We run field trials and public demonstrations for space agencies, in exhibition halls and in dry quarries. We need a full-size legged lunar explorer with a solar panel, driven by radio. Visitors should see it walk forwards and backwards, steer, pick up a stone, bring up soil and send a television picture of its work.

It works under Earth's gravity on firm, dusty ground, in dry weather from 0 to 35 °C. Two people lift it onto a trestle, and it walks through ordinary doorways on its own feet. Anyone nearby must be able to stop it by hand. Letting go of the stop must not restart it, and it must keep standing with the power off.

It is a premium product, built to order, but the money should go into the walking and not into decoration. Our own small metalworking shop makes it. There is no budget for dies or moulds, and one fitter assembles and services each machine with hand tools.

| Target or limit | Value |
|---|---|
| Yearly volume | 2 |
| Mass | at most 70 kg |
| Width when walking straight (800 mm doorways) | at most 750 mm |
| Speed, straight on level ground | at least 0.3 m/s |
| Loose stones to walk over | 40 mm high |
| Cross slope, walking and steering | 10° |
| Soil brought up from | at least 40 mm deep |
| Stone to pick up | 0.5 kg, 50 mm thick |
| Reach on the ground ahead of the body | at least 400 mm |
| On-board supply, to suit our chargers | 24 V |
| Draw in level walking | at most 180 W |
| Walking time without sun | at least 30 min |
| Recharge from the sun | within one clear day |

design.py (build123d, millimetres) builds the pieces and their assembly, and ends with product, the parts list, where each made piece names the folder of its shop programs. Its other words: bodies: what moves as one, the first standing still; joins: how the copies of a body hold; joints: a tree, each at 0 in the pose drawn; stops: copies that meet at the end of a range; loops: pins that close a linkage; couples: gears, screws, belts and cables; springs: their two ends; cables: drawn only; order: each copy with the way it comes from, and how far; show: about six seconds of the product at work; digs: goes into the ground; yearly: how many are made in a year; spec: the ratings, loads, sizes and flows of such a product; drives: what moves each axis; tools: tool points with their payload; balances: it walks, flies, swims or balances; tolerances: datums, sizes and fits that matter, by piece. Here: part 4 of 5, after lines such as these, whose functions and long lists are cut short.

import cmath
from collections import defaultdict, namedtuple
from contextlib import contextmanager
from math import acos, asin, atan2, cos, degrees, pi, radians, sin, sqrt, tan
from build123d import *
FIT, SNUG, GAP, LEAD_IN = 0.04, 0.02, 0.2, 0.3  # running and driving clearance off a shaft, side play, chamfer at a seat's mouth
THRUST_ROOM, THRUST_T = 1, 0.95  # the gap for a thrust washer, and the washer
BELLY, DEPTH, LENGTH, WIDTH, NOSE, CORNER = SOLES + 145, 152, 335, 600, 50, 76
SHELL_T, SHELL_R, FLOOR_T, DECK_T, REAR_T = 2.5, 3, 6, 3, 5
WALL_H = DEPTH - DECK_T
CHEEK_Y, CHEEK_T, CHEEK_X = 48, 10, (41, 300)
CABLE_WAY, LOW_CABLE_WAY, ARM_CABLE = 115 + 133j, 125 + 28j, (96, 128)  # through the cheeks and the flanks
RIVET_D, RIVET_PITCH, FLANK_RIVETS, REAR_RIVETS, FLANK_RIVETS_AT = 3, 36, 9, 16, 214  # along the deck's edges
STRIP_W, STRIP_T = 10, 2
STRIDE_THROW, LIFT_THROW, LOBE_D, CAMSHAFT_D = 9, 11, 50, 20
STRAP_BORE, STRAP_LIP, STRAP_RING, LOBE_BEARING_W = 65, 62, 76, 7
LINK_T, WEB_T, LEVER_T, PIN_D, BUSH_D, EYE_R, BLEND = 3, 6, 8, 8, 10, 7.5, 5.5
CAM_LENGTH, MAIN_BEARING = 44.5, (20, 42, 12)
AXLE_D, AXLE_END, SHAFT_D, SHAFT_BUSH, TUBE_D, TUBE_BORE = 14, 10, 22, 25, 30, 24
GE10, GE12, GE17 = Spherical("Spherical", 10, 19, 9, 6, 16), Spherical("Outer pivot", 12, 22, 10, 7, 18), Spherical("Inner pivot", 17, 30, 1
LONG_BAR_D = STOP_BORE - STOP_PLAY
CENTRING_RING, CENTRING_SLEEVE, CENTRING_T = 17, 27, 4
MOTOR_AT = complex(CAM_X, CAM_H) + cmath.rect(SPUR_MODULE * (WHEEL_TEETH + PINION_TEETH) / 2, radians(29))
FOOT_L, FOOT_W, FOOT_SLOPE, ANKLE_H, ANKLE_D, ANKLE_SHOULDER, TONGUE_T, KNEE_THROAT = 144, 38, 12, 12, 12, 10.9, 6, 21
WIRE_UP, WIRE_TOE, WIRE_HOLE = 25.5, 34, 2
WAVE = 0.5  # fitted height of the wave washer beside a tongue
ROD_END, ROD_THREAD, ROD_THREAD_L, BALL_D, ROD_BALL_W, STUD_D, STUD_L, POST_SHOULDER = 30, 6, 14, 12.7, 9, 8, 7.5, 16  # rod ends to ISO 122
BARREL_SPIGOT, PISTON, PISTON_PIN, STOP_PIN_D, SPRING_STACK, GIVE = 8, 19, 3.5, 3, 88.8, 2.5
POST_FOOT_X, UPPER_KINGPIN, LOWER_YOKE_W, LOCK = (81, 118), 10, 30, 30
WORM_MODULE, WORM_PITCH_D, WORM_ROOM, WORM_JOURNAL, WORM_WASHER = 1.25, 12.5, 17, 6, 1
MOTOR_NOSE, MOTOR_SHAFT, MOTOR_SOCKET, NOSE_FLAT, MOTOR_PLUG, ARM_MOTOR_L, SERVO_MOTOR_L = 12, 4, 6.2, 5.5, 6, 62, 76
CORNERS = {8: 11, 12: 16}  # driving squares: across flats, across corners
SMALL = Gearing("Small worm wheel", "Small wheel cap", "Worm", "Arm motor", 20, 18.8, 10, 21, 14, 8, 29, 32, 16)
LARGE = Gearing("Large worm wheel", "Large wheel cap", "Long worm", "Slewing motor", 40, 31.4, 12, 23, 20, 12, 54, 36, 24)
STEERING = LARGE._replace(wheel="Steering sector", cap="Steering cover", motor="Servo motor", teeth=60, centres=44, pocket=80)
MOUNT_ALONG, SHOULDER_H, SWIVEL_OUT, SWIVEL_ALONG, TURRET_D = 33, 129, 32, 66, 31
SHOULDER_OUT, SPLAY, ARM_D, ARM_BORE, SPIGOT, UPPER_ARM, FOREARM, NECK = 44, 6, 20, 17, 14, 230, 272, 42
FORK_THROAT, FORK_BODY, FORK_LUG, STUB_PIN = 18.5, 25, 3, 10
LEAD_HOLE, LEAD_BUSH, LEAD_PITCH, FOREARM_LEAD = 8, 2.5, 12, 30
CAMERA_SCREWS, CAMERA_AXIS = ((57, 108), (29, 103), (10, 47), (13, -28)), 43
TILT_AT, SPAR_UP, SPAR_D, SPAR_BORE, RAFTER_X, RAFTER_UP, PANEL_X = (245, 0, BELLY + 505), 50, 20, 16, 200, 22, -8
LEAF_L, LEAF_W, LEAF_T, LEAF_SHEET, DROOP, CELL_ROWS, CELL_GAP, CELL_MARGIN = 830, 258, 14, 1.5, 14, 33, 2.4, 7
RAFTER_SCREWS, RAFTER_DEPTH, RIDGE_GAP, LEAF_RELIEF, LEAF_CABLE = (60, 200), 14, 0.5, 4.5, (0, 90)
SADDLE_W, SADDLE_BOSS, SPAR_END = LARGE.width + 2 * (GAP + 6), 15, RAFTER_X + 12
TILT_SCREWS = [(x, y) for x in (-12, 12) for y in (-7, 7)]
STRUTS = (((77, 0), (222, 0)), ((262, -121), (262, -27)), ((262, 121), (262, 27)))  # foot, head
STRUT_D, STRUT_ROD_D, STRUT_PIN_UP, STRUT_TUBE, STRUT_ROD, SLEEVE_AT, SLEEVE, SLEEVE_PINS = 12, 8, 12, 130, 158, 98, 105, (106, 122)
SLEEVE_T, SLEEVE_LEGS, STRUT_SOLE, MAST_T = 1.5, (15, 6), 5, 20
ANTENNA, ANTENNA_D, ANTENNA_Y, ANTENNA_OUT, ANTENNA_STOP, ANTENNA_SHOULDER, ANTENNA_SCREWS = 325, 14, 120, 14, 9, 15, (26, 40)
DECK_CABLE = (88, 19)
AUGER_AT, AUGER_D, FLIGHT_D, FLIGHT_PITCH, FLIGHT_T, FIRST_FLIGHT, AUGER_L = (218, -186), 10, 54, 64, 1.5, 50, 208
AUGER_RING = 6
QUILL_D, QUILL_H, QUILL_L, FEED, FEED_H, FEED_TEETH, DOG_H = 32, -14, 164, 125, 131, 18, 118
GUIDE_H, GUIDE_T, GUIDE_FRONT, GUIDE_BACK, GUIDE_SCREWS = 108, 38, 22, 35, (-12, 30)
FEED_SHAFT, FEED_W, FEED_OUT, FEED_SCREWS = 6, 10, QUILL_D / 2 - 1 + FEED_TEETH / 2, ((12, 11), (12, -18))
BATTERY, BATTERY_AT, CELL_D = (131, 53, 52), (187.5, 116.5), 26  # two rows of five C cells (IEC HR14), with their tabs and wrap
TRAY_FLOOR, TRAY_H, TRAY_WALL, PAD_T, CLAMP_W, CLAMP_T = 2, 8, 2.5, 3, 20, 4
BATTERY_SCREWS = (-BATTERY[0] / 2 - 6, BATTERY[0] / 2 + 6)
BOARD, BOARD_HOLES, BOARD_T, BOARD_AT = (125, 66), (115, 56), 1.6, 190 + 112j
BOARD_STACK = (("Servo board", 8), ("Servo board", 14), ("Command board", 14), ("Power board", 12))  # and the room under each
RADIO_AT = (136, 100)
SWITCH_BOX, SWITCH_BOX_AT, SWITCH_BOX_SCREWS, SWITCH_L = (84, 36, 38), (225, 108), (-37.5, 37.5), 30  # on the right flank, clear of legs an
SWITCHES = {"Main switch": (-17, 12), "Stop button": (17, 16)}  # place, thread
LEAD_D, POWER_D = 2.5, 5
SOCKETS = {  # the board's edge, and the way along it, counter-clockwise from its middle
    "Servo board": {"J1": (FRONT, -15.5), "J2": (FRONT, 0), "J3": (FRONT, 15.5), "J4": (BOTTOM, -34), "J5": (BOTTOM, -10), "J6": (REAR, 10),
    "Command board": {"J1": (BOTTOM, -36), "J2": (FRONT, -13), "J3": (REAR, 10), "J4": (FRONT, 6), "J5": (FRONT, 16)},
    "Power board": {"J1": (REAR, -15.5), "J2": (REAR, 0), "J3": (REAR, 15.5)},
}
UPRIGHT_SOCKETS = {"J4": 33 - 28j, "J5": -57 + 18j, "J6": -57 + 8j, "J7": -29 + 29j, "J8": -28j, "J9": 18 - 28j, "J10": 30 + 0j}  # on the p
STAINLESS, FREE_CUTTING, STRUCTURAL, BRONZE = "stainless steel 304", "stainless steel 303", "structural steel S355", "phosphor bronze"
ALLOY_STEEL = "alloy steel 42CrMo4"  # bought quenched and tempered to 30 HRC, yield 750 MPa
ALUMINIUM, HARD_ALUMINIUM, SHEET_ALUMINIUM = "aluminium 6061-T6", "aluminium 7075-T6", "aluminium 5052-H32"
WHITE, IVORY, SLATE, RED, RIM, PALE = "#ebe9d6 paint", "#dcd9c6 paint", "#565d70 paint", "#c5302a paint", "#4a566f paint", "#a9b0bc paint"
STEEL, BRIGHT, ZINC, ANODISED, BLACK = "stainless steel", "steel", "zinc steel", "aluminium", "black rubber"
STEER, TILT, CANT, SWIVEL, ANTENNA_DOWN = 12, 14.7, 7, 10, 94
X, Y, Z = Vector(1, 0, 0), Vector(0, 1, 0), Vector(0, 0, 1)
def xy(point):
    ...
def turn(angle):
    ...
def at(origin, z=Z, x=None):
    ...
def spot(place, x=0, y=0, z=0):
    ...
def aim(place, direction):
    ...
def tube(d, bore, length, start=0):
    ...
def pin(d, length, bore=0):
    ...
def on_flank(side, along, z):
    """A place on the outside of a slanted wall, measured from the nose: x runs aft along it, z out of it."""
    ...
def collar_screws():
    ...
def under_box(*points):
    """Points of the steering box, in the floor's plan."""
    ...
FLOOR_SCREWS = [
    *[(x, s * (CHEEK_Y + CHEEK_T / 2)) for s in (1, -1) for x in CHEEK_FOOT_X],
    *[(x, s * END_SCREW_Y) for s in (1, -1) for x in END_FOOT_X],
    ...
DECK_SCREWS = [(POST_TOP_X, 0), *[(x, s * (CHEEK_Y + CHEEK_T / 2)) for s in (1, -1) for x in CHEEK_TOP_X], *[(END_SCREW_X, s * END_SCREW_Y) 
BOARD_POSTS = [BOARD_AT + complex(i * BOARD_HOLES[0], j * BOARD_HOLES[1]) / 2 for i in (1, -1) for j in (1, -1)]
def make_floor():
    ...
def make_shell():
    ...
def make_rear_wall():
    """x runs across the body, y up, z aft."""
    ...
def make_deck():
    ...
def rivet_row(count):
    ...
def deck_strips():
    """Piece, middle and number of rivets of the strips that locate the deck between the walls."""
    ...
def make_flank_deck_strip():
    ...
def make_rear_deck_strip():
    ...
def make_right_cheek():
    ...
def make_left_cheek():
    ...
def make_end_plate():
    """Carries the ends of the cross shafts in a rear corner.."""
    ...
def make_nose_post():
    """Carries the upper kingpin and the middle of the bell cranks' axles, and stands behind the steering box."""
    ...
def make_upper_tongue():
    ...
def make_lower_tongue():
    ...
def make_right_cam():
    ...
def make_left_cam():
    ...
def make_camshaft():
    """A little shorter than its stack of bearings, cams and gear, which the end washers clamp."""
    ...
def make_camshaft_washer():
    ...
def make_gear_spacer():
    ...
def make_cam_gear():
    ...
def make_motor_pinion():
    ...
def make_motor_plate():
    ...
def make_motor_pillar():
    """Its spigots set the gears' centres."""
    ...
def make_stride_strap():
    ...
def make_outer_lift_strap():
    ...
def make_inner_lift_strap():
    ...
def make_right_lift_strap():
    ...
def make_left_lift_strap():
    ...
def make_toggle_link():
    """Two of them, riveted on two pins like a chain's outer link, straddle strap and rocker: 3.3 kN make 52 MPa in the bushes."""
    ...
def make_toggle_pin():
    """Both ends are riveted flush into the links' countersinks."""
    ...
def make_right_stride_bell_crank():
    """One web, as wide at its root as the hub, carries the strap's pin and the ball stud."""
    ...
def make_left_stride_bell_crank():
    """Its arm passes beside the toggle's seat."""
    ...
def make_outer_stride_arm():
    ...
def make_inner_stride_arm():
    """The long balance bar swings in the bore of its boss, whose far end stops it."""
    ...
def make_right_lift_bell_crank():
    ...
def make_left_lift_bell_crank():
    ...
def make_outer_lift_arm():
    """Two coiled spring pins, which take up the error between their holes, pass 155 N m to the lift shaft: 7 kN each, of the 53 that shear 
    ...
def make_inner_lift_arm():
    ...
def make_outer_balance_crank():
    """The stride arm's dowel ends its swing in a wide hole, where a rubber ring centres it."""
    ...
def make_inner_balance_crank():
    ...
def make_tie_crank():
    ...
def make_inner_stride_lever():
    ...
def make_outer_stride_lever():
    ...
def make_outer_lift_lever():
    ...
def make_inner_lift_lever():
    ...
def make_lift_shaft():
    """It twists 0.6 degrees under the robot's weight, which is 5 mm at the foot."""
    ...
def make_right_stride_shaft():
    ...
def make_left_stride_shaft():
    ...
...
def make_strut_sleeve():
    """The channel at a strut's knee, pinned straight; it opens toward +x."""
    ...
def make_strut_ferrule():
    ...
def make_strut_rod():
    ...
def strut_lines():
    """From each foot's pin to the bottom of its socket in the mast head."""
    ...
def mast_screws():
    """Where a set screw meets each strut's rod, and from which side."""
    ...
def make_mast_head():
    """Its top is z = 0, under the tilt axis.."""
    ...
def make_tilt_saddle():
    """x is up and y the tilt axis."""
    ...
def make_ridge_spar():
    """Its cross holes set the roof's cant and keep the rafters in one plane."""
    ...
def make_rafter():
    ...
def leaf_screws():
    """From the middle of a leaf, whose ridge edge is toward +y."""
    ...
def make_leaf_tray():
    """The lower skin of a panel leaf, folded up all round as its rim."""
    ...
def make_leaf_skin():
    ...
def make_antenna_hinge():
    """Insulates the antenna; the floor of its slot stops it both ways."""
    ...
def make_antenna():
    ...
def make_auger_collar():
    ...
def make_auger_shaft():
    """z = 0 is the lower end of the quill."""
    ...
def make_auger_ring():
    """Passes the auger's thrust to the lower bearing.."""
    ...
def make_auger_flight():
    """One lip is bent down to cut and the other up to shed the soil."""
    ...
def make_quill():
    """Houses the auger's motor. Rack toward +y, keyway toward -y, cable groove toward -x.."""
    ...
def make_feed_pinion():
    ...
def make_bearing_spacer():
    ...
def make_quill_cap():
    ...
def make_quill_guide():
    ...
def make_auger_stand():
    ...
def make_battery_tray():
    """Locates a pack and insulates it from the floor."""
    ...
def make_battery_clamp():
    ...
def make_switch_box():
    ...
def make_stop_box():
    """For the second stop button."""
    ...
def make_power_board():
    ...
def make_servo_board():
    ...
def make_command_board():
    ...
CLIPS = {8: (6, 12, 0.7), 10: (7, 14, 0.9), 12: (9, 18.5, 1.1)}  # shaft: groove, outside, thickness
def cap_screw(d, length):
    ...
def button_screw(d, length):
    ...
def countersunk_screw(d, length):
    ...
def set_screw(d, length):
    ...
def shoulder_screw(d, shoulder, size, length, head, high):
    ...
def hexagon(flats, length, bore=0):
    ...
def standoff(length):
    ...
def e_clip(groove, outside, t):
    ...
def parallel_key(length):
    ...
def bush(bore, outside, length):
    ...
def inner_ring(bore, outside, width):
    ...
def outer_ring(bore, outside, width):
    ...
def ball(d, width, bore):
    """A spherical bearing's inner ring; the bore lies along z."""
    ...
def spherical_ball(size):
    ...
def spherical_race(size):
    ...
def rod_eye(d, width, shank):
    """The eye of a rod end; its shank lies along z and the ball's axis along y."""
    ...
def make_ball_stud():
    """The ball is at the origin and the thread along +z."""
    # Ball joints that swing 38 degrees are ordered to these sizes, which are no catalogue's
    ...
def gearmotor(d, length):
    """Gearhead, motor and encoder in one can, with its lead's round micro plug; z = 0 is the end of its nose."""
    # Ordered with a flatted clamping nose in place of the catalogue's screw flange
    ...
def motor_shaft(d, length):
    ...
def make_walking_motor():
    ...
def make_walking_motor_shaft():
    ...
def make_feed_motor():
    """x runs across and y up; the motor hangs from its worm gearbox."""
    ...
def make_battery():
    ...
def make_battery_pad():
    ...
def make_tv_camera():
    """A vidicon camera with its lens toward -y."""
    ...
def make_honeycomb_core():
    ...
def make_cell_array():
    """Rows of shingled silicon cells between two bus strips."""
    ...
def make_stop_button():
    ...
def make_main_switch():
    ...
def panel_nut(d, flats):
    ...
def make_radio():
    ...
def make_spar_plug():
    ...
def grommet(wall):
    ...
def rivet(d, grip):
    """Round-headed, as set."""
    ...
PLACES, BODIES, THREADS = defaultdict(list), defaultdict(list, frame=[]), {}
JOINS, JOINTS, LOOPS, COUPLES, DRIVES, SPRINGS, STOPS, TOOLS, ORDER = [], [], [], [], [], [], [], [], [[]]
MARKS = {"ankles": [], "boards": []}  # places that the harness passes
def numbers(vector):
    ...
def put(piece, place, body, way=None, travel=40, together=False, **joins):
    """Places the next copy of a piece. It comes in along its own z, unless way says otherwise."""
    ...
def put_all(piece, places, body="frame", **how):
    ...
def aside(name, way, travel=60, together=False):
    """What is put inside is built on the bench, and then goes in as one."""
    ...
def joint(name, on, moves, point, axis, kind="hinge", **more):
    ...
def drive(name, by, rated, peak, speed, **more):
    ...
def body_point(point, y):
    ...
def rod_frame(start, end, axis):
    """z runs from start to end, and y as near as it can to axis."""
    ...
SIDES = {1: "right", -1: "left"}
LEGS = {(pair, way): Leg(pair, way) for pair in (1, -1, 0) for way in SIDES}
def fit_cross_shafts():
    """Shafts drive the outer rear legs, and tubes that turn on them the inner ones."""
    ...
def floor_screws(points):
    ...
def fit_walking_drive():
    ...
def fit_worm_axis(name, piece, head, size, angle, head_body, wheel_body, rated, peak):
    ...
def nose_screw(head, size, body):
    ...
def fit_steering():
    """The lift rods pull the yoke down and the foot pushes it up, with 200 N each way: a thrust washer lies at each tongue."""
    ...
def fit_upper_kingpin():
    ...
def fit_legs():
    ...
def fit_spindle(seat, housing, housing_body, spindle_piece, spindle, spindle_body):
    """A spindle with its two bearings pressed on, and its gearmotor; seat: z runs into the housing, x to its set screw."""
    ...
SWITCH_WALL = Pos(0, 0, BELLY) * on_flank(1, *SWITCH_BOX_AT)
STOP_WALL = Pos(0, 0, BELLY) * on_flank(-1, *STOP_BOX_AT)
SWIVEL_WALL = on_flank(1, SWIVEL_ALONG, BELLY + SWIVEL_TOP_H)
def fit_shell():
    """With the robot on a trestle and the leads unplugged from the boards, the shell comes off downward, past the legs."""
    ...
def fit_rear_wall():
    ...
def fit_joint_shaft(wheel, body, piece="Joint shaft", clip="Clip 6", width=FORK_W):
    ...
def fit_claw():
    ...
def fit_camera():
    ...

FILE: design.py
def fit_auger():
    foot = Pos(*AUGER_AT, BELLY)
    guide, quill = foot * Pos(0, 0, GUIDE_H), foot * Pos(0, 0, QUILL_H)
    joint("auger feed", "frame", "quill", spot(guide, z=GUIDE_T / 2), Z, "slide", range=[0, FEED])
    joint("auger spin", "quill", "auger", spot(quill, z=9), Z)
    put("Auger stand", foot * at((GUIDE_BACK, 0, 0), X, Y), "frame", Z, 160)
    floor_screws(FLOOR_SCREWS[-2:])
    put("Auger collar", foot, "frame", -Z)
    put_all("Cap screw M3x12", [foot * Pos(x, y, FLOOR_T) for x, y in collar_screws()])
    put("Quill guide", guide, "frame")
    put_all("Button screw M5x16", [guide * at((GUIDE_BACK + LEVER_T, y, GUIDE_T / 2), X) for y in GUIDE_SCREWS])

    def auger():
        shaft = put("Auger shaft", quill, "auger")
        for k in range(3):  # preheated and TIG welded
            put("Auger flight", quill * Pos(0, 0, -FIRST_FLIGHT - k * FLIGHT_PITCH) * Rot(0, 0, 170), "auger", -Z, 170, weld=shaft)
        put("Auger ring", quill * Pos(0, 0, -AUGER_RING), "auger", press=shaft)

    with aside("quill", -Z, 190):
        sleeve = put("Quill", quill, "quill")
        drive("auger spin", fit_spindle(quill, sleeve, "quill", "Auger shaft", auger, "auger"), 2, 3, 360)
        put("Quill cap", quill * Pos(0, 0, QUILL_L), "quill", glue=sleeve)
    dog = put("Set screw M4x8", foot * at((0, 2 - QUILL_D / 2 - 8, DOG_H), -Y), "frame")
    STOPS.extend({"joint": "auger feed", "at": end, "between": [dog, sleeve]} for end in (0, FEED))
    mount = foot * at((-GUIDE_FRONT, FEED_OUT, FEED_H), X, Y)
    with aside("feed motor", -X, 32):
        motor = put("Feed motor", mount, "frame"), put("Feed motor shaft", mount, "feed pinion", together=True)
        pinion = put("Feed pinion", mount * Pos(0, 0, GUIDE_FRONT - 5), "feed pinion", glue=motor[1])
    put_all("Cap screw M3x30", [at(spot(mount, x, y, -22), -X) for x, y in FEED_SCREWS])
    joint("feed pinion", "frame", "feed pinion", mount.position, X)
    COUPLES.append({"follows": "feed pinion", "drive": "auger feed", "ratio": -degrees(2 / FEED_TEETH), "between": [pinion, sleeve]})
    drive("auger feed", motor, 150, 160, 9)  # the driver's limit of 0.21 A keeps the left rear foot on the ground


def fit_batteries():
    for s in SIDES:
        tray = Pos(BATTERY_AT[0], s * BATTERY_AT[1], BELLY + FLOOR_T)
        top = tray * Pos(0, 0, TRAY_FLOOR + BATTERY[2] + PAD_T)
        with aside(SIDES[s] + " battery", Y if s > 0 else -X, 220):
            put("Battery tray", tray, "frame")
            put("Battery", tray * Pos(0, 0, TRAY_FLOOR), "frame")
            clamp = put("Battery clamp", top, "frame", glue=put("Battery pad", top, "frame"))
        put_all("Cap screw M4x70", [tray * at((x, 0, -FLOOR_T), -Z) for x in BATTERY_SCREWS], travel=75)
        if s > 0:
            put("Radio", Pos(*RADIO_AT, top.position.Z + CLAMP_T), "frame", travel=90, glue=clamp)


def fit_boards():
    y = CHEEK_Y + CHEEK_T
    for board, room in BOARD_STACK:
        put_all(f"Standoff {room}", [at(body_point(p, -y), -Y) for p in BOARD_POSTS], travel=10)
        MARKS["boards"].append(at(body_point(BOARD_AT, -y - room), -Y, -X if board == "Power board" else X))  # its large plugs face the nose
        put(board, MARKS["boards"][-1], "frame", travel=10)
        y += room + BOARD_T
    put_all("Button screw M3x8", [at(body_point(p, -y), -Y) for p in BOARD_POSTS], travel=10)


def fit_mast():
    top = BELLY + DEPTH
    with aside("deck", Z):
        put("Deck", Pos(0, 0, BELLY + WALL_H), "frame")
        for piece, middle, count in deck_strips():
            strip = Pos(0, 0, BELLY + WALL_H - STRIP_T) * middle
            put(piece, strip, "frame", -Z)
            put_all("Deck rivet", [strip * Pos(x, 0, STRIP_T + DECK_T) for x in rivet_row(count)], travel=10)
        put("Deck grommet", Pos(*DECK_CABLE, BELLY + WALL_H), "frame")
        feet = put_all("Strut foot", [at((*foot, top), Z, Vector(*head) - Vector(*foot)) for foot, head in STRUTS])
        put_all("Button screw M4x8", [at((*foot, BELLY + WALL_H), -Z) for foot, _ in STRUTS])
    put_all("Deck screw", [Pos(x, y, top) for x, y in DECK_SCREWS])
    struts = [rod_frame(foot, head, Z.cross(head - foot)) for foot, head in strut_lines()]
    for strut, foot in zip(struts, feet):
        put("Strut tube", strut, "frame")
        put("Dowel 4x20", strut * at((0, -10, 0), Y), "frame", press=foot)
    seat, box = Pos(TILT_AT) * Pos(0, 0, -LARGE.back), at(TILT_AT, X, Z)
    joint("panel tilt", "frame", "panel", TILT_AT, -Y, range=[-TILT, 45 - TILT])
    with aside("mast head", Z):
        with aside("tilt box", Z):
            fit_worm_axis("panel tilt", "Worm box", box, LARGE, TILT, "frame", "panel", 15, 22)  # 1 N m, and 1.2 at the limit of 1 A, through 40:1 at 45%
            nose_screw(box, LARGE, "frame")
        put("Mast head", seat, "frame", -Z, 100)
        put_all("Cap screw M4x25", [seat * at((x, y, -MAST_T), -Z) for x, y in TILT_SCREWS])
        for k, (strut, (foot, head), (point, side)) in enumerate(zip(struts, strut_lines(), mast_screws())):
            with aside(f"upper strut {k + 1}", aim(strut, -Z)):  # TIG welded
                rod = put("Strut rod", strut * Pos(0, 0, (head - foot).length - STRUT_ROD), "frame")
                ferrule = put("Strut ferrule", strut * Pos(0, 0, SLEEVE_AT + SLEEVE - 25), "frame", aim(strut, -Z), 60, weld=rod)
                put("Strut sleeve", strut, "frame", aim(strut, -X), weld=ferrule)
            put("Set screw M4x8", at(point + side * (STRUT_ROD_D / 2 + 8), side), "frame")
    for k, strut in enumerate(struts):
        put_all("Dowel 4x16", [strut * at((0, -8, z), Y) for z in SLEEVE_PINS], press=[f"Strut tube-{k + 1}", f"Strut sleeve-{k + 1}"])
    saddle = box * Rot(0, TILT, 0)
    put("Tilt saddle", saddle, "panel", aim(saddle, X), 50)
    fit_joint_shaft(saddle, "panel", "Tilt shaft", "Clip 9", SADDLE_W)
    MARKS["strut"] = struts[0]
    return saddle


def fit_panel(saddle):
    roof = saddle * at((SPAR_UP, 0, PANEL_X), X, Z) * Rot(CANT, 0, 0)
    spar = put("Ridge spar", roof * at((0, 0, 0), X, Z), "panel", travel=260)
    put("Dowel 5x30", saddle * at((SPAR_UP - SADDLE_BOSS, 0, 0), X), "panel", press="Tilt saddle-1")
    for s in (1, -1):
        rafter = put("Rafter", roof * at((s * RAFTER_X - CHEEK_T / 2, 0, 0), X, Y), "panel", aim(roof, X * s))
        put("Dowel 5x30", roof * at((s * RAFTER_X, 0, 15), -Z), "panel", press=rafter)
        put("Spar plug", roof * at((s * SPAR_END, 0, 0), X * s), "panel", press=spar)
    leaves = [roof * Rot(0, 0, angle) * Pos(0, 0, RAFTER_UP) * Rot(DROOP, 0, 0) * Pos(0, -RIDGE_GAP - LEAF_W / 2, 0) for angle in (0, 180)]
    for k, leaf in enumerate(leaves):
        with aside(f"leaf {k + 1}", aim(leaf, Z)):  # bonded under vacuum
            below = put("Leaf tray", leaf, "panel")
            for piece, z in (("Honeycomb core", LEAF_SHEET), ("Leaf skin", LEAF_T - 1.5), ("Cell array", LEAF_T - 0.5)):
                below = put(piece, leaf * Pos(0, 0, z), "panel", glue=below)
            put("Lead bush", leaf * at((*LEAF_CABLE, LEAD_BUSH - 0.5), -Z), "panel", glue=f"Leaf tray-{k + 1}")
        for x, y in leaf_screws()[:4]:
            put("Cap screw M4x25", leaf * at((x, y, -RAFTER_DEPTH), -Z), "panel", [aim(leaf, Z * -30), aim(leaf, X * 2 * x)])
    hinge = leaves[0] * Pos(LEAF_L / 2 + ANTENNA_OUT, LEAF_W / 2 - ANTENNA_Y, -8)
    clevis = put("Antenna hinge", hinge, "panel", aim(hinge, -Z))
    put_all("Cap screw M4x25", [hinge * at((-x, 0, -8), -Z) for x in ANTENNA_SCREWS], "panel")
    rod = put("Antenna", hinge * Rot(0, 90 + ANTENNA_DOWN, 0), "antenna")
    washer = put("Wave washer", hinge * at((0, -TONGUE_T / 2 - FIT - WAVE, 0), Y), "panel", aim(hinge, X))
    put("Grooved pin", hinge * at((0, -10, 0), Y), "panel", press=clevis)
    joint("antenna", "panel", "antenna", hinge.position, aim(hinge, -Y), range=[ANTENNA_DOWN - 102, ANTENNA_DOWN + 102], holds_by=[washer, rod])
    MARKS["roof"], MARKS["leaves"], MARKS["antenna"] = roof, leaves, hinge


put("Floor", Pos(0, 0, BELLY), "frame")
fit_steering()
fit_walking_drive()
fit_boards()
fit_batteries()
fit_auger()
fit_cross_shafts()
fit_upper_kingpin()
fit_rear_wall()
fit_legs()
fit_shell()
fit_claw()
fit_camera()
fit_panel(fit_mast())


# ---------------------------------------------------------------- harness
CABLES = []


def cable(d, finish, *ways):
    """ways: runs of corners (body, point) from one end to the other. Each corner is rounded as far as its legs allow."""
    bodies, points = zip(*[corner for way in ways for corner in way])
    legs = [b - a for a, b in zip(points, points[1:])]
    sharp = [0, *[tan(radians(a.get_angle(b)) / 2) + 0.05 for a, b in zip(legs, legs[1:])], 0]
    through = [(bodies[0], points[0], legs[0])]
    for k in range(1, len(legs)):
        radius = min(25, *[(legs[n].length - 0.5) / (sharp[n] + sharp[n + 1]) for n in (k - 1, k)])
        through += [(bodies[k], points[k] + leg.normalized() * s * radius * sharp[k], leg) for s, leg in ((-1, legs[k - 1]), (1, legs[k]))]
    through.append((bodies[-1], points[-1], legs[-1]))
    CABLES.append({"d": d, "finish": finish, "through": [[body, numbers(p), numbers(leg.normalized())] for body, p, leg in through]})


def run(place, *points, body="frame"):
    return [(body, spot(place, *p)) for p in points]


def inboard(*points):
    return run(Pos(0, 0, BELLY), *points)


def plug(board, name, straight=10):
    """Into a socket of a board, which is counted from the cheek."""
    sockets = SOCKETS[BOARD_STACK[board][0]]
    if name not in sockets:
        return run(MARKS["boards"][board], *[(*xy(UPRIGHT_SOCKETS[name]), BOARD_T + z) for z in (straight + 8, 4)])
    edge, along = sockets[name]
    mouth = edge * complex(BOARD[edge.real == 0] / 2, along)
    return run(MARKS["boards"][board], *[(*xy(mouth + edge * out), BOARD_T + 2.5) for out in (straight, -2)])


def through_cheeks(lane, *ys):
    point = CABLE_WAY + 6 * turn(45 * lane)
    return inboard(*[(point.real, y, point.imag) for y in ys])


def through_flank(s, strand):
    """Outward through a grommet."""
    x, y = xy(1.8 * turn(90 * strand))
    return run(on_flank(s, ARM_CABLE[0], BELLY + ARM_CABLE[1]), (x, y, -14), (x, y, 11))


def wire_arm(side, inside):
    """inside: the ways of the shoulder's, the elbow's and the tool's lead as far as the grommet."""
    arm, fork, outward = MARKS[side]
    s, upper, fore, middle = (1 if side == "right" else -1), side + " upper arm", side + " forearm", UPPER_ARM / 2
    beside = lambda frame, body, *points: run(frame, *[(x, -y * round(aim(frame, Y).dot(outward)), z) for x, y, z in points], body=body)
    slack = {"left": [(52, -100, 96), (20, -76, 90)], "right": [(52, 119, 91), (14, 116, 76), (-18, 104, 66)]}[side]
    start = lambda n, z: inside[n] + through_flank(s, n) + inboard(*[(x, y, h + z) for x, y, h in slack]) + beside(arm, upper, (75, 13, z))
    for n, way in enumerate((-1, 1)):
        hole, motor = middle + way * LEAD_PITCH / 2, middle + way * (middle - SMALL.back - ARM_MOTOR_L - MOTOR_PLUG)
        cable(LEAD_D, RED, start(n, 1.3 * way), beside(arm, upper, (hole, 17 + 3 * n, 0), (hole, 0, 0), (motor, 0, 0)))
    elbow = beside(arm, upper, (UPPER_ARM - 55, 11.5, 4.2), (UPPER_ARM - 5, 26, 10)) + beside(fork, fore, (FORK_BODY + FOREARM_LEAD - 1, 17, 0), (FORK_BODY + FOREARM_LEAD + 1, 0, 0))
    if side == "left":
        tool = beside(fork, fore, (FOREARM - SPIGOT - ARM_MOTOR_L - MOTOR_PLUG, 0, 0))
    else:
        tool = run(MARKS["camera"], (19, 0, 0), (19, 22, 0), (CAMERA_AXIS - 14, 22, 0), body=fore)
    cable(LEAD_D, RED, start(2, 4.2), elbow, tool)


def wire_mast():
    def up_strut(strand):
        x, y = xy(1.8 * turn(90 * strand))
        deck = run(Pos(*DECK_CABLE, BELLY + DEPTH), (x + 16, y, -12), (x, y, -12), (x, y, 12))
        return deck + run(MARKS["strut"], (x, 13 + y, 60), (x, 11 + y, 240))
    down = inboard((112, -72, 122), (118, -72, 58), (156, -70, 58))
    tilt_motor = run(Pos(TILT_AT) * Pos(LARGE.centres, 0, 0), (-77, 10, -98), (-35, 4, -134), (0, 0, -134), (0, 0, -LARGE.back - SERVO_MOTOR_L - MOTOR_PLUG))
    cable(LEAD_D, IVORY, plug(0, "J4")[::-1], down[::-1], through_cheeks(6, -46), through_cheeks(1, -30, 10), up_strut(0), tilt_motor)
    slack = lambda y: run(Pos(TILT_AT), (-55, 18, -60), (-65, y, -5))
    for strand, (leaf, name) in enumerate(zip(MARKS["leaves"], ("J5", "J6")), 1):
        cells = run(leaf, *[(*LEAF_CABLE, z) for z in (-20, LEAF_T - 0.5)], body="panel")
        cable(LEAD_D, IVORY, plug(3, name)[::-1], inboard((122, -130, 84 + 10 * strand), (108, -118, 140)), through_cheeks(1 + strand, -80, 10), up_strut(strand), slack(75 * strand - 115), cells)
    coax = run(MARKS["leaves"][0], (-30, 80, -4), (RAFTER_X - 40, 50, -3), (RAFTER_X, 45, -30), (RAFTER_X + 40, 40, -3), (385, 36, -3), body="panel")
    pin_end = run(MARKS["antenna"], (0, 25, 0), (0, 10, 0), body="panel")
    cable(LEAD_D, IVORY, at_radio(8), through_cheeks(2, 75, 28), up_strut(3), slack(-44), coax, pin_end)


def at_radio(y):
    return run(PLACES["Radio"][0], (0, y, 52), (-20, y, 52))


def behind_cheeks(lane):
    """On the floor: along the rear wall from right to left, then forward between the left cheek and the battery."""
    x, y, h = 308 + 5 * lane, -64 - 5 * lane, FLOOR_T + 3
    return inboard((x, 105 + 4 * lane, h), (x, y + 17, h), (x, y, h), (92 + 4 * lane, y, h), (92 + 4 * lane, y - 20, 50))


def wire_body():
    motor = lambda y: inboard((MOTOR_AT.real, y, MOTOR_AT.imag - 22.5), (MOTOR_AT.real, y, 10), (270, y, 10))
    switch = lambda name, x, y: run(SWITCH_WALL, *[(SWITCHES[name][0], 0, z) for z in (SWITCH_BOX[2] - SWITCH_L, -24)]) + inboard((x, y, 9), (280, y, 9))
    pack = lambda s, *points: run(PLACES["Battery"][s < 0], *points)
    end, top = BATTERY[0] / 2, BATTERY[2]
    starts = pack(1, (end, 10, 14), (end + 10, 10, 14), (end + 28, 10, 1)), switch("Main switch", 162, 158), motor(190)
    for lane, (name, start) in enumerate(zip(("J1", "J2", "J3"), starts)):
        cable(POWER_D, BLACK, start, behind_cheeks(lane), plug(3, name, 30 - 3 * lane))
    for lane, (name, start) in enumerate((("J8", motor(208)), ("J9", switch("Stop button", 186, 174))), 3):
        cable(LEAD_D, BLACK, start, behind_cheeks(lane), inboard((106, -118, 78), (124, -134, 110 + 4 * lane)), plug(3, name, 14))
    cable(POWER_D, BLACK, pack(-1, (15 - end, -22, top), (15 - end, -22, 110)), plug(3, "J4", 20))
    cable(LEAD_D, BLACK, run(STOP_WALL, (0, 0, SWITCH_BOX[2] - SWITCH_L), (0, 0, -14)), plug(3, "J10"))
    cable(1.2, "grey plastic", plug(3, "J7", 6)[::-1], inboard((205, -124, 72), (170, -108, 72)), plug(2, "J1", 6))
    for (a, first), (b, second) in (((2, "J3"), (1, "J6")), ((1, "J7"), (0, "J7"))):
        cable(1.2, "grey plastic", plug(a, first, 6)[::-1], plug(b, second, 6))
    cable(LEAD_D, BLACK, at_radio(16), inboard((CABLE_WAY.real, 75, CABLE_WAY.imag), (CABLE_WAY.real, -70, CABLE_WAY.imag)), plug(2, "J2", 15))
    thermistor = lambda s: pack(s, (-end, -12 * s, 40), (-end - 16, -14 * s, 40))
    cable(1.5, BLACK, thermistor(1), through_cheeks(5, 78, -76), plug(2, "J4", 14))
    cable(1.5, BLACK, thermistor(-1), plug(2, "J5", 18))
    motor_end = STEERING.back + SERVO_MOTOR_L + MOTOR_PLUG
    steering = inboard(*[(x, y, FLOOR_T + STEERING.width / 2) for x, y in under_box(*[(-motor_end - out, STEERING.centres) for out in (0, 10)])])
    under_gear = LOW_CABLE_WAY + 7 * turn(240)
    low_way = inboard(*[(under_gear.real, y, under_gear.imag) for y in (84, -78)])
    cable(LEAD_D, BLACK, steering, inboard((110, 112, 30)), low_way, inboard((156, -84, 36)), plug(1, "J4"))
    over_battery = lambda n: inboard((158 - n, -162 - n, 78), (123 - n, -125, 74), (121 - n, -80, 73))
    cable(LEAD_D, BLACK, inboard((AUGER_AT[0] - 46.7, AUGER_AT[1] + FEED_OUT, 78)), over_battery(0), plug(0, "J3", 14))
    groove = run(PLACES["Quill"][0], (0, 0, 108 + MOTOR_PLUG), (0, 0, 127), (-14.5, 0, 127), (-14.5, 0, 24), (-30, 0, 24), body="quill")
    cable(LEAD_D, BLACK, groove, inboard((172, -190, 14), (174, -188, 76)), over_battery(3), inboard((122, -80, 49), (180, -83, 49)), plug(1, "J5"))


wire_arm("left", [plug(1, name)[::-1] for name in ("J1", "J2", "J3")])
wire_arm("right", [plug(0, "J1")[::-1] + through_cheeks(0, -50, 75), plug(0, "J2")[::-1] + inboard((116, -70, 125)) + through_cheeks(7, -50, 75), at_radio(24)])
SWIVEL_LEAD = run(SWIVEL_WALL, (24, 30, 4), (6, 130, 6), (0, 130, SWIVEL_OUT), (0, 108 + MOTOR_PLUG, SWIVEL_OUT))
cable(LEAD_D, IVORY, plug(0, "J5")[::-1], inboard((180, -70, 48), (112, -76, 52)), through_cheeks(4, -74, -44), through_cheeks(0.5, -30, 75), through_flank(1, 3), SWIVEL_LEAD)
wire_mast()
wire_body()
for leg, post, sole in MARKS["ankles"]:  # a check wire to each toe, drawn without its slack and the ferrules behind its holes
    cable(1.5, STEEL, run(post, (8, 0, WIRE_UP), (-20, 0, WIRE_UP), body=leg + " shin"), run(sole, (-WIRE_TOE, 0, 6), (-WIRE_TOE, 0, 1 - ANKLE_H), body=leg + " foot"))


def copies(piece, shape):
    THREADS[piece] = getattr(shape, "threads", [])
    return [place * shape for place in PLACES[piece]]


if __name__ == "__main__":
    assembly = Compound(children=[
        *copies("Floor", make_floor()),  # Floor
        *copies("Shell", make_shell()),  # Shell
        *copies("Rear wall", make_rear_wall()),  # Rear wall
        *copies("Deck", make_deck()),  # Deck
        *copies("Flank deck strip", make_flank_deck_strip()),  # Flank deck strip
        *copies("Rear deck strip", make_rear_deck_strip()),  # Rear deck strip
        *copies("Battery clamp", make_battery_clamp()),  # Battery clamp
        *copies("End plate", make_end_plate()),  # End plate
        *copies("Motor plate", make_motor_plate()),  # Motor plate
        *copies("Spring barrel", make_spring_barrel()),  # Spring barrel
        *copies("Auger stand", make_auger_stand()),  # Auger stand
        *copies("Right cheek", make_right_cheek()),  # Right cheek
        *copies("Left cheek", make_left_cheek()),  # Left cheek
        *copies("Stride strap", make_stride_strap()),  # Stride strap
        *copies("Outer lift strap", make_outer_lift_strap()),  # Outer lift strap
        *copies("Inner lift strap", make_inner_lift_strap()),  # Inner lift strap
        *copies("Right lift strap", make_right_lift_strap()),  # Right lift strap
        *copies("Left lift strap", make_left_lift_strap()),  # Left lift strap
        *copies("Toggle link", make_toggle_link()),  # Toggle link
        *copies("Toggle pin", make_toggle_pin()),  # Toggle pin
        *copies("Right stride bell crank", make_right_stride_bell_crank()),  # Right stride bell crank
        *copies("Left stride bell crank", make_left_stride_bell_crank()),  # Left stride bell crank
        *copies("Right lift bell crank", make_right_lift_bell_crank()),  # Right lift bell crank
        *copies("Left lift bell crank", make_left_lift_bell_crank()),  # Left lift bell crank
        *copies("Outer stride arm", make_outer_stride_arm()),  # Outer stride arm
        *copies("Inner stride arm", make_inner_stride_arm()),  # Inner stride arm
        *copies("Outer lift arm", make_outer_lift_arm()),  # Outer lift arm
        *copies("Inner lift arm", make_inner_lift_arm()),  # Inner lift arm
        *copies("Outer balance crank", make_outer_balance_crank()),  # Outer balance crank
        *copies("Inner balance crank", make_inner_balance_crank()),  # Inner balance crank
        *copies("Tie crank", make_tie_crank()),  # Tie crank
        *copies("Outer stride lever", make_outer_stride_lever()),  # Outer stride lever
        *copies("Inner stride lever", make_inner_stride_lever()),  # Inner stride lever
        *copies("Outer lift lever", make_outer_lift_lever()),  # Outer lift lever
        *copies("Inner lift lever", make_inner_lift_lever()),  # Inner lift lever
        *copies("Long torque tube", make_long_torque_tube()),  # Long torque tube
        *copies("Short torque tube", make_short_torque_tube()),  # Short torque tube
        *copies("Nose post", make_nose_post()),  # Nose post
        *copies("Upper tongue", make_upper_tongue()),  # Upper tongue
        *copies("Lower tongue", make_lower_tongue()),  # Lower tongue
        *copies("Hip frame", make_hip_frame()),  # Hip frame
        *copies("Plunger", make_plunger()),  # Plunger
        *copies("Long plunger", make_long_plunger()),  # Long plunger
        *copies("Stride post", make_stride_post()),  # Stride post
        *copies("Long stride rod", make_long_stride_rod()),  # Long stride rod
        *copies("Short stride rod", make_short_stride_rod()),  # Short stride rod
        *copies("Barrel plug", make_barrel_plug()),  # Barrel plug
        *copies("Auger shaft", make_auger_shaft()),  # Auger shaft
        *copies("Auger ring", make_auger_ring()),  # Auger ring
        *copies("Auger flight", make_auger_flight()),  # Auger flight
        *copies("Hip eye", make_hip_eye()),  # Hip eye
        *copies("Thigh tube", make_thigh_tube()),  # Thigh tube
        *copies("Knee lug", make_knee_lug()),  # Knee lug
        *copies("Shin head", make_shin_head()),  # Shin head
        *copies("Rear shin tube", make_rear_shin_tube()),  # Rear shin tube
        *copies("Front shin tube", make_front_shin_tube()),  # Front shin tube
        *copies("Ankle post", make_ankle_post()),  # Ankle post
        *copies("Strut tube", make_strut_tube()),  # Strut tube
        *copies("Strut sleeve", make_strut_sleeve()),  # Strut sleeve
        *copies("Strut ferrule", make_strut_ferrule()),  # Strut ferrule
        *copies("Strut rod", make_strut_rod()),  # Strut rod
        *copies("Motor pillar", make_motor_pillar()),  # Motor pillar
        *copies("Gear spacer", make_gear_spacer()),  # Gear spacer
        *copies("Camshaft washer", make_camshaft_washer()),  # Camshaft washer
        *copies("Bearing spacer", make_bearing_spacer()),  # Bearing spacer
        *copies("Quill", make_quill()),  # Quill
        *copies("Right cam", make_right_cam()),  # Right cam
        *copies("Left cam", make_left_cam()),  # Left cam
        *copies("Camshaft", make_camshaft()),  # Camshaft
        *copies("Cam gear", make_cam_gear()),  # Cam gear
        *copies("Motor pinion", make_motor_pinion()),  # Motor pinion
        *copies("Feed pinion", make_feed_pinion()),  # Feed pinion
        *copies("Lift shaft", make_lift_shaft()),  # Lift shaft
        *copies("Right stride shaft", make_right_stride_shaft()),  # Right stride shaft
        *copies("Left stride shaft", make_left_stride_shaft()),  # Left stride shaft
        *copies("Short balance bar", make_short_balance_bar()),  # Short balance bar
        *copies("Long balance bar", make_long_balance_bar()),  # Long balance bar
        *copies("Tie bar", make_tie_bar()),  # Tie bar
        *copies("Bell crank axle", make_bell_crank_axle()),  # Bell crank axle
        *copies("Joint shaft", make_joint_shaft()),  # Joint shaft
        *copies("Knee pin", make_knee_pin()),  # Knee pin
        *copies("Tilt shaft", make_tilt_shaft()),  # Tilt shaft
        *copies("Kingpin", make_kingpin()),  # Kingpin
        *copies("Shoulder stub", make_shoulder_stub()),  # Shoulder stub
        *copies("Claw shaft", make_claw_shaft()),  # Claw shaft
        *copies("Worm", make_worm()),  # Worm
        *copies("Long worm", make_long_worm()),  # Long worm
        *copies("Barrel gland", make_barrel_gland()),  # Barrel gland
        *copies("Piston", make_piston()),  # Piston
        *copies("Small wheel cap", make_small_wheel_cap()),  # Small wheel cap
        *copies("Large wheel cap", make_large_wheel_cap()),  # Large wheel cap
        *copies("Thrust plug", make_thrust_plug()),  # Thrust plug
        *copies("Wrist", make_wrist()),  # Wrist
        *copies("Quill guide", make_quill_guide()),  # Quill guide
        *copies("Arm head", make_arm_head()),  # Arm head
        *copies("Elbow fork", make_elbow_fork()),  # Elbow fork

        *copies("Lower jaw", make_lower_jaw()),  # Lower jaw
        *copies("Upper jaw", make_upper_jaw()),  # Upper jaw
        *copies("Shoulder turret", make_shoulder_turret()),  # Shoulder turret
        *copies("Shoulder housing", make_shoulder_housing()),  # Shoulder housing
        *copies("Shoulder cap", make_shoulder_cap()),  # Shoulder cap
        *copies("Upper arm tube", make_upper_arm_tube()),  # Upper arm tube
        *copies("Forearm tube", make_forearm_tube()),  # Forearm tube
        *copies("Camera case", make_camera_case()),  # Camera case
        *copies("Camera cover", make_camera_cover()),  # Camera cover
        *copies("Foot", make_foot()),  # Foot
        *copies("Lens hood", make_lens_hood()),  # Lens hood
        *copies("Strut foot", make_strut_foot()),  # Strut foot
        *copies("Antenna", make_antenna()),  # Antenna
        *copies("Auger collar", make_auger_collar()),  # Auger collar
        *copies("Switch box", make_switch_box()),  # Switch box
        *copies("Stop box", make_stop_box()),  # Stop box
        *copies("Worm box", make_worm_box()),  # Worm box
        *copies("Steering box", make_steering_box()),  # Steering box
        *copies("Steering cover", make_steering_cover()),  # Steering cover
        *copies("Swivel block", make_swivel_block()),  # Swivel block
        *copies("Mast head", make_mast_head()),  # Mast head
        *copies("Tilt saddle", make_tilt_saddle()),  # Tilt saddle
        *copies("Ridge spar", make_ridge_spar()),  # Ridge spar
        *copies("Rafter", make_rafter()),  # Rafter
        *copies("Quill cap", make_quill_cap()),  # Quill cap
        *copies("Leaf tray", make_leaf_tray()),  # Leaf tray
        *copies("Leaf skin", make_leaf_skin()),  # Leaf skin
        *copies("Antenna hinge", make_antenna_hinge()),  # Antenna hinge
        *copies("Battery tray", make_battery_tray()),  # Battery tray
        *copies("Power board", make_power_board()),  # Power board
        *copies("Servo board", make_servo_board()),  # Servo board
        *copies("Command board", make_command_board()),  # Command board
        *copies("Bush 8x10x6", bush(8, 10, 6)),  # Bush 8x10x6
        *copies("Bush 8x10x8", bush(8, 10, 8)),  # Bush 8x10x8
        *copies("Bush 10x12x7", bush(10, 12, 7)),  # Bush 10x12x7
        *copies("Bush 10x12x8", bush(10, 12, 8)),  # Bush 10x12x8
        *copies("Bush 14x16x5", bush(14, 16, 5)),  # Bush 14x16x5
        *copies("Bush 14x16x15", bush(14, 16, 15)),  # Bush 14x16x15
        *copies("Bush 20x22x5", bush(20, 22, 5)),  # Bush 20x22x5
        *copies("Bush 22x25x10", bush(22, 25, 10)),  # Bush 22x25x10
        *copies("Bush 22x25x20", bush(22, 25, 20)),  # Bush 22x25x20
        *copies("Main bearing inner", inner_ring(*MAIN_BEARING)),  # Main bearing inner
        *copies("Main bearing outer", outer_ring(*MAIN_BEARING)),  # Main bearing outer
        *copies("Spindle bearing inner", inner_ring(10, 22, 6)),  # Spindle bearing inner
        *copies("Spindle bearing outer", outer_ring(10, 22, 6)),  # Spindle bearing outer
        *copies("Lobe bearing inner", inner_ring(LOBE_D, STRAP_BORE, LOBE_BEARING_W)),  # Lobe bearing inner
        *copies("Lobe bearing outer", outer_ring(LOBE_D, STRAP_BORE, LOBE_BEARING_W)),  # Lobe bearing outer
        *copies("Lobe shim", tube(LOBE_D + 4, LOBE_D + 0.1, GAP)),  # Lobe shim
        *copies("Spherical race", spherical_race(GE10)),  # Spherical race
        *copies("Spherical ball", spherical_ball(GE10)),  # Spherical ball
        *copies("Outer pivot race", spherical_race(GE12)),  # Outer pivot race
        *copies("Outer pivot ball", spherical_ball(GE12)),  # Outer pivot ball
        *copies("Inner pivot race", spherical_race(GE17)),  # Inner pivot race
        *copies("Inner pivot ball", spherical_ball(GE17)),  # Inner pivot ball
        *copies("Small worm wheel", make_small_worm_wheel()),  # Small worm wheel
        *copies("Large worm wheel", make_large_worm_wheel()),  # Large worm wheel
        *copies("Steering sector", make_steering_sector()),  # Steering sector
        *copies("Ball joint socket", rod_eye(16.2, 4, 9)),  # Ball joint socket
        *copies("Ball joint stud", make_ball_stud()),  # Ball joint stud
        *copies("Rod end", rod_eye(18, 6.75, 10)),  # Rod end
        *copies("Rod end ball", ball(BALL_D, ROD_BALL_W, ROD_THREAD)),  # Rod end ball
        *copies("Shoulder screw", shoulder_screw(ROD_THREAD, POST_SHOULDER, 5, 9.5, 10, 4.5)),  # Shoulder screw
        *copies("Grooved pin", pin(6.04, 20)),  # Grooved pin
        *copies("Spring pin 6x32", pin(6, 32, 3)),  # Spring pin 6x32
        *copies("Spring pin 8x32", pin(8, 32, 4)),  # Spring pin 8x32
        *copies("Key 6x6x32", parallel_key(32)),  # Key 6x6x32
        *copies("Key 6x6x22", parallel_key(22)),  # Key 6x6x22
        *copies("Centring sleeve", tube(CENTRING_SLEEVE, LONG_BAR_D, CENTRING_T)),  # Centring sleeve
        *copies("Centring ring", tube(CENTRING_RING, PIN_D, CENTRING_T)),  # Centring ring
        *copies("Battery pad", make_battery_pad()),  # Battery pad
        *copies("Panel nut M12", panel_nut(12, 15)),  # Panel nut M12
        *copies("Panel nut M16", panel_nut(16, 19)),  # Panel nut M16
        *copies("Thrust washer", tube(18, UPPER_KINGPIN + GAP, THRUST_T)),  # Thrust washer
        *copies("Lower thrust washer", tube(LOWER_YOKE_W, CORNERS[STEERING.square] + GAP, THRUST_T)),  # Lower thrust washer
        *copies("Axle washer", tube(22, AXLE_D + 0.1, THRUST_T)),  # Axle washer
        *copies("Worm washer", tube(16, 8.1, WORM_WASHER)),  # Worm washer
        *copies("Spring stack", tube(12.5, 6.2, SPRING_STACK)),  # Spring stack
        *copies("Wave washer", tube(12, 6.4, WAVE)),  # Wave washer
        *copies("Lock nut", hexagon(10, 3, ROD_THREAD)),  # Lock nut
        *copies("Clip 6", e_clip(*CLIPS[8])),  # Clip 6
        *copies("Clip 7", e_clip(*CLIPS[10])),  # Clip 7
        *copies("Clip 9", e_clip(*CLIPS[12])),  # Clip 9
        *copies("Shell screw", countersunk_screw(3, 10)),  # Shell screw
        *copies("Deck screw", countersunk_screw(3, 10)),  # Deck screw
        *copies("Deck rivet", rivet(RIVET_D, DECK_T + STRIP_T)),  # Deck rivet
        *copies("Camera screw", countersunk_screw(3, 10)),  # Camera screw
        *copies("Walking motor", make_walking_motor()),  # Walking motor
        *copies("Walking motor shaft", make_walking_motor_shaft()),  # Walking motor shaft
        *copies("Servo motor", gearmotor(22, SERVO_MOTOR_L)),  # Servo motor
        *copies("Servo motor shaft", motor_shaft(MOTOR_SHAFT, MOTOR_SOCKET + 0.8)),  # Servo motor shaft
        *copies("Slewing motor", gearmotor(22, SERVO_MOTOR_L)),  # Slewing motor
        *copies("Slewing motor shaft", motor_shaft(MOTOR_SHAFT, MOTOR_SOCKET + 0.8)),  # Slewing motor shaft
        *copies("Arm motor", gearmotor(16, ARM_MOTOR_L)),  # Arm motor
        *copies("Arm motor shaft", motor_shaft(MOTOR_SHAFT, MOTOR_SOCKET + 0.8)),  # Arm motor shaft
        *copies("Feed motor", make_feed_motor()),  # Feed motor
        *copies("Feed motor shaft", motor_shaft(FEED_SHAFT, GUIDE_FRONT + 5)),  # Feed motor shaft
        *copies("Battery", make_battery()),  # Battery
        *copies("Radio", make_radio()),  # Radio
        *copies("TV camera", make_tv_camera()),  # TV camera
        *copies("Stop button", make_stop_button()),  # Stop button
        *copies("Main switch", make_main_switch()),  # Main switch
        *copies("Honeycomb core", make_honeycomb_core()),  # Honeycomb core
        *copies("Cell array", make_cell_array()),  # Cell array
        *copies("Lead bush", tube(LEAD_HOLE, 6.8, LEAD_BUSH)),  # Lead bush
        *copies("Spar plug", make_spar_plug()),  # Spar plug
        *copies("Shell grommet", grommet(SHELL_T)),  # Shell grommet
        *copies("Deck grommet", grommet(DECK_T)),  # Deck grommet
        *copies("Button screw M3x10", button_screw(3, 10)),  # Button screw M3x10
        *copies("Button screw M3x8", button_screw(3, 8)),  # Button screw M3x8
        *copies("Button screw M4x8", button_screw(4, 8)),  # Button screw M4x8
        *copies("Button screw M5x16", button_screw(5, 16)),  # Button screw M5x16
        *copies("Cap screw M3x12", cap_screw(3, 12)),  # Cap screw M3x12
        *copies("Cap screw M3x30", cap_screw(3, 30)),  # Cap screw M3x30
        *copies("Cap screw M4x12", cap_screw(4, 12)),  # Cap screw M4x12
        *copies("Cap screw M4x16", cap_screw(4, 16)),  # Cap screw M4x16
        *copies("Cap screw M4x25", cap_screw(4, 25)),  # Cap screw M4x25
        *copies("Cap screw M4x70", cap_screw(4, 70)),  # Cap screw M4x70
        *copies("Cap screw M5x25", cap_screw(5, 25)),  # Cap screw M5x25
        *copies("Cap screw M5x30", cap_screw(5, 30)),  # Cap screw M5x30
        *copies("Cap screw M5x35", cap_screw(5, 35)),  # Cap screw M5x35
        *copies("Countersunk screw M4x12", countersunk_screw(4, 12)),  # Countersunk screw M4x12
        *copies("Dowel 4x16", pin(4, 16)),  # Dowel 4x16
        *copies("Dowel 4x20", pin(4, 20)),  # Dowel 4x20
        *copies("Dowel 5x16", pin(5, 16)),  # Dowel 5x16
        *copies("Dowel 5x30", pin(5, 30)),  # Dowel 5x30
        *copies("Dowel 6x36", pin(6, 36)),  # Dowel 6x36
        *copies("Hardened dowel 10x16", pin(10, 16)),  # Hardened dowel 10x16
        *copies("Hardened dowel 3x16", pin(3, 16)),  # Hardened dowel 3x16
        *copies("Hardened dowel 3x28", pin(3, 28)),  # Hardened dowel 3x28
        *copies("Hardened dowel 6x16", pin(6, 16)),  # Hardened dowel 6x16
        *copies("Hardened dowel 8x32", pin(8, 32)),  # Hardened dowel 8x32
        *copies("Hardened dowel 8x40", pin(8, 40)),  # Hardened dowel 8x40
        *copies("Set screw M3x4", set_screw(3, 4)),  # Set screw M3x4
        *copies("Set screw M3x6", set_screw(3, 6)),  # Set screw M3x6
        *copies("Set screw M4x8", set_screw(4, 8)),  # Set screw M4x8
        *copies("Set screw M5x6", set_screw(5, 6)),  # Set screw M5x6
        *copies("Standoff 12", standoff(12)),  # Standoff 12
        *copies("Standoff 14", standoff(14)),  # Standoff 14
        *copies("Standoff 8", standoff(8)),  # Standoff 8
    ])


def threaded(piece):
    return {"threads": THREADS[piece]} if THREADS.get(piece) else {}


def made(piece, material, finish, **more):
    return {piece: {"folder": piece.lower().replace(" ", "_"), "material": material, "finish": finish, **more, **threaded(piece)}}


def bought(piece, name, **more):
    return {piece: {"bought": name, **more, **threaded(piece)}}


YIELDING = [j["name"] for j in JOINTS if j["name"].endswith(("lift spring", "differential"))]
AT_REST = {name.replace("differential", "differential.turn"): 0 for name in YIELDING}
for walking in (j for j in JOINTS if j["name"] in ("walk", "steer", *YIELDING)):
    walking["after"] = {name: 0 for name in ("walk", "steer", *AT_REST) if not name.startswith(walking["name"])}
ARMS_CLEAR = {"left shoulder": -83, "left elbow": -55, "camera swivel": -30}  # out of the front legs' way, before a turn
FIRST = {  # arms, front legs and roof share their room, so the controller moves one aside before another makes its full swing
    "steer": ARMS_CLEAR,
    "left shoulder": {**AT_REST, "walk": 0, "steer": STEER, "left elbow": -55},
    "left elbow": {**AT_REST, "walk": 0, "steer": STEER},
    "right shoulder": {"right elbow": -30},
    "camera swivel": {"right elbow": -45, "right shoulder": 58},
}
for axis in (j for j in JOINTS if j["name"] in FIRST):
    axis.setdefault("after", {}).update(FIRST[axis["name"]])


def stepped(steps, steer):
    """The walk after so many steps. In the air a foot keeps the angle at which it left, and the ground levels it as it comes down."""
    turned_by = {"rear A": (8, 0), "front A": (-9, -4), "rear B": (-32, -6), "front B": (-2, 2)}  # after an odd and an even step
    ankles = {leg.name + " ankle": turned_by[leg.k.name][1 - steps % 2] * bool(steps) for leg in LEGS.values()}
    return {**AT_REST, **ankles, "walk": 180 * steps, "steer": STEER + steer}


product = {
    "name": "Six-legged solar lunar walker",
    "yearly": 2,
    "pieces": {
        **made("Floor", STAINLESS, WHITE),
        **made("Shell", STAINLESS, WHITE),
        **made("Rear wall", ALLOY_STEEL, WHITE),
        **made("Deck", STAINLESS, SLATE),
        **made("Flank deck strip", STAINLESS, STEEL),
        **made("Rear deck strip", STAINLESS, STEEL),
        **made("Battery clamp", STAINLESS, STEEL),
        **made("End plate", STAINLESS, STEEL),
        **made("Motor plate", STAINLESS, STEEL),
        **made("Spring barrel", STAINLESS, STEEL),
        **made("Auger stand", STAINLESS, STEEL),
        **made("Right cheek", ALLOY_STEEL, BRIGHT),
        **made("Left cheek", ALLOY_STEEL, BRIGHT),
        **made("Stride strap", ALLOY_STEEL, BRIGHT),
        **made("Outer lift strap", ALLOY_STEEL, BRIGHT),
        **made("Inner lift strap", ALLOY_STEEL, BRIGHT),
        **made("Right lift strap", ALLOY_STEEL, BRIGHT),
        **made("Left lift strap", ALLOY_STEEL, BRIGHT),
        **made("Toggle link", ALLOY_STEEL, BRIGHT),
        **made("Toggle pin", STAINLESS, STEEL, set=True),
        **made("Right stride bell crank", ALLOY_STEEL, BRIGHT),
        **made("Left stride bell crank", ALLOY_STEEL, BRIGHT),
        **made("Right lift bell crank", ALLOY_STEEL, BRIGHT),
        **made("Left lift bell crank", ALLOY_STEEL, BRIGHT),
        **made("Outer stride arm", ALLOY_STEEL, BRIGHT),
        **made("Inner stride arm", ALLOY_STEEL, BRIGHT),
        **made("Outer lift arm", ALLOY_STEEL, BRIGHT),
        **made("Inner lift arm", ALLOY_STEEL, BRIGHT),
        **made("Outer balance crank", ALLOY_STEEL, BRIGHT),
        **made("Inner balance crank", ALLOY_STEEL, BRIGHT),
        **made("Tie crank", ALLOY_STEEL, BRIGHT),
        **made("Outer stride lever", ALLOY_STEEL, BRIGHT),
        **made("Inner stride lever", ALLOY_STEEL, BRIGHT),
        **made("Outer lift lever", ALLOY_STEEL, BRIGHT),
        **made("Inner lift lever", ALLOY_STEEL, BRIGHT),
        **made("Long torque tube", ALLOY_STEEL, BRIGHT),
        **made("Short torque tube", ALLOY_STEEL, BRIGHT),
        **made("Nose post", ALLOY_STEEL, ZINC),
        **made("Upper tongue", ALLOY_STEEL, ZINC),
        **made("Lower tongue", ALLOY_STEEL, ZINC),
        **made("Hip frame", ALLOY_STEEL, ZINC),
        **made("Plunger", ALLOY_STEEL, ZINC),
        **made("Long plunger", ALLOY_STEEL, ZINC),
        **made("Stride post", ALLOY_STEEL, ZINC),
        **made("Long stride rod", ALLOY_STEEL, ZINC),
        **made("Short stride rod", ALLOY_STEEL, ZINC),
        **made("Barrel plug", ALLOY_STEEL, ZINC),
        **made("Auger shaft", ALLOY_STEEL, ZINC),
        **made("Auger ring", ALLOY_STEEL, ZINC),
        **made("Auger flight", STRUCTURAL, ZINC),
        **made("Hip eye", ALLOY_STEEL, IVORY),
        **made("Thigh tube", ALLOY_STEEL, IVORY),
        **made("Knee lug", ALLOY_STEEL, IVORY),
        **made("Shin head", ALLOY_STEEL, IVORY),
        **made("Rear shin tube", ALLOY_STEEL, IVORY),
        **made("Front shin tube", ALLOY_STEEL, IVORY),
        **made("Ankle post", ALLOY_STEEL, IVORY),
        **made("Strut tube", STAINLESS, IVORY),
        **made("Strut sleeve", STAINLESS, IVORY),
        **made("Strut ferrule", STAINLESS, IVORY),
        **made("Strut rod", STAINLESS, IVORY),
        **made("Motor pillar", FREE_CUTTING, STEEL),
        **made("Gear spacer", FREE_CUTTING, STEEL),
        **made("Camshaft washer", FREE_CUTTING, STEEL),
        **made("Bearing spacer", FREE_CUTTING, STEEL),
        **made("Quill", FREE_CUTTING, STEEL),
        **made("Right cam", ALLOY_STEEL, BRIGHT),
        **made("Left cam", ALLOY_STEEL, BRIGHT),
        **made("Camshaft", ALLOY_STEEL, BRIGHT),
        **made("Cam gear", ALLOY_STEEL, BRIGHT),
        **made("Motor pinion", ALLOY_STEEL, BRIGHT),
        **made("Feed pinion", ALLOY_STEEL, BRIGHT),
        **made("Lift shaft", ALLOY_STEEL, BRIGHT),
        **made("Right stride shaft", ALLOY_STEEL, BRIGHT),
        **made("Left stride shaft", ALLOY_STEEL, BRIGHT),
        **made("Short balance bar", ALLOY_STEEL, BRIGHT),
        **made("Long balance bar", ALLOY_STEEL, BRIGHT),
        **made("Tie bar", ALLOY_STEEL, BRIGHT),
        **made("Bell crank axle", ALLOY_STEEL, BRIGHT),
        **made("Joint shaft", ALLOY_STEEL, BRIGHT),
        **made("Knee pin", ALLOY_STEEL, BRIGHT),
        **made("Tilt shaft", ALLOY_STEEL, BRIGHT),
        **made("Kingpin", ALLOY_STEEL, BRIGHT),
        **made("Shoulder stub", ALLOY_STEEL, BRIGHT),
        **made("Claw shaft", ALLOY_STEEL, BRIGHT),
        **made("Worm", ALLOY_STEEL, "chrome"),
        **made("Long worm", ALLOY_STEEL, "chrome"),
        **made("Barrel gland", BRONZE, BRONZE),
        **made("Piston", BRONZE, BRONZE),
        **made("Small wheel cap", ALUMINIUM, RED),
        **made("Large wheel cap", ALUMINIUM, ANODISED),
        **made("Thrust plug", BRONZE, BRONZE),
        **made("Wrist", BRONZE, BRONZE),
        **made("Quill guide", BRONZE, BRONZE),
        **made("Arm head", HARD_ALUMINIUM, RED),
        **made("Elbow fork", HARD_ALUMINIUM, RED),
        **made("Lower jaw", HARD_ALUMINIUM, RED),
        **made("Upper jaw", HARD_ALUMINIUM, RED),
        **made("Shoulder turret", HARD_ALUMINIUM, RED),
        **made("Shoulder housing", ALUMINIUM, RED),
        **made("Shoulder cap", ALUMINIUM, RED),
        **made("Upper arm tube", ALUMINIUM, RED),
        **made("Forearm tube", ALUMINIUM, RED),
        **made("Camera case", ALUMINIUM, RED),
        **made("Camera cover", ALUMINIUM, RED),
        **made("Foot", ALUMINIUM, IVORY),
        **made("Lens hood", ALUMINIUM, IVORY),
        **made("Strut foot", ALUMINIUM, IVORY),
        **made("Antenna", ALUMINIUM, IVORY),
        **made("Auger collar", ALUMINIUM, IVORY),
        **made("Switch box", ALUMINIUM, WHITE),
        **made("Stop box", ALUMINIUM, WHITE),
        **made("Worm box", ALUMINIUM, ANODISED),
        **made("Steering box", ALUMINIUM, ANODISED),
        **made("Steering cover", ALUMINIUM, ANODISED),
        **made("Swivel block", ALUMINIUM, ANODISED),
        **made("Mast head", ALUMINIUM, ANODISED),
        **made("Tilt saddle", ALUMINIUM, ANODISED),
        **made("Ridge spar", ALUMINIUM, ANODISED),
        **made("Rafter", ALUMINIUM, ANODISED),
        **made("Quill cap", ALUMINIUM, SLATE),
        **made("Leaf tray", SHEET_ALUMINIUM, RIM),
        **made("Leaf skin", SHEET_ALUMINIUM, PALE),
        **made("Antenna hinge", "phenolic laminate", "#4a3424 plastic"),
        **made("Battery tray", "phenolic laminate", "#4a3424 plastic"),
        **made("Power board", "FR4", "green plastic"),
        **made("Servo board", "FR4", "green plastic"),
        **made("Command board", "FR4", "green plastic"),
        **bought("Bush 8x10x6", "PTFE-lined bronze bush 8x10x6", material="phosphor bronze", finish="bronze"),
        **bought("Bush 8x10x8", "PTFE-lined bronze bush 8x10x8", material="phosphor bronze", finish="bronze"),
        **bought("Bush 10x12x7", "PTFE-lined bronze bush 10x12x7", material="phosphor bronze", finish="bronze"),
        **bought("Bush 10x12x8", "PTFE-lined bronze bush 10x12x8", material="phosphor bronze", finish="bronze"),
        **bought("Bush 14x16x5", "PTFE-lined bronze bush 14x16x5", material="phosphor bronze", finish="bronze"),
        **bought("Bush 14x16x15", "PTFE-lined bronze bush 14x16x15", material="phosphor bronze", finish="bronze"),
        **bought("Bush 20x22x5", "PTFE-lined bronze bush 20x22x5", material="phosphor bronze", finish="bronze"),
        **bought("Bush 22x25x10", "PTFE-lined bronze bush 22x25x10", material="phosphor bronze", finish="bronze"),
        **bought("Bush 22x25x20", "PTFE-lined bronze bush 22x25x20", material="phosphor bronze", finish="bronze"),
        **bought("Main bearing inner", "BEARING 6004"),
        **bought("Main bearing outer", "BEARING 6004"),
        **bought("Spindle bearing inner", "BEARING 6900"),
        **bought("Spindle bearing outer", "BEARING 6900"),
        **bought("Lobe bearing inner", "ball bearing 6810-2RS 50x65x7", material="bearing steel 100Cr6", finish="steel", grams=20),
        **bought("Lobe bearing outer", "ball bearing 6810-2RS 50x65x7", material="bearing steel 100Cr6", finish="steel", grams=32),
        **bought("Lobe shim", "shim ring 50x54x0.2", material="steel DC01", finish="steel"),
        **bought("Spherical race", "spherical plain bearing GE10E, clearance C3", material="alloy steel 42CrMo4", finish="steel"),
        **bought("Spherical ball", "spherical plain bearing GE10E, clearance C3", material="alloy steel 42CrMo4", finish="steel"),
        **bought("Outer pivot race", "spherical plain bearing GE12E, clearance C3", material="alloy steel 42CrMo4", finish="steel"),
        **bought("Outer pivot ball", "spherical plain bearing GE12E, clearance C3", material="alloy steel 42CrMo4", finish="steel"),
        **bought("Inner pivot race", "spherical plain bearing GE17ES, clearance C3", material="alloy steel 42CrMo4", finish="steel"),
        **bought("Inner pivot ball", "spherical plain bearing GE17ES, clearance C3", material="alloy steel 42CrMo4", finish="steel"),
        **bought("Small worm wheel", "half-throated worm wheel, module 1.25, 20 teeth, aluminium bronze CuAl10Ni, two hubs, square bore", material="phosphor bronze", finish="bronze"),
        **bought("Large worm wheel", "half-throated worm wheel, module 1.25, 40 teeth, aluminium bronze CuAl10Ni, two hubs, square bore", material="phosphor bronze", finish="bronze"),
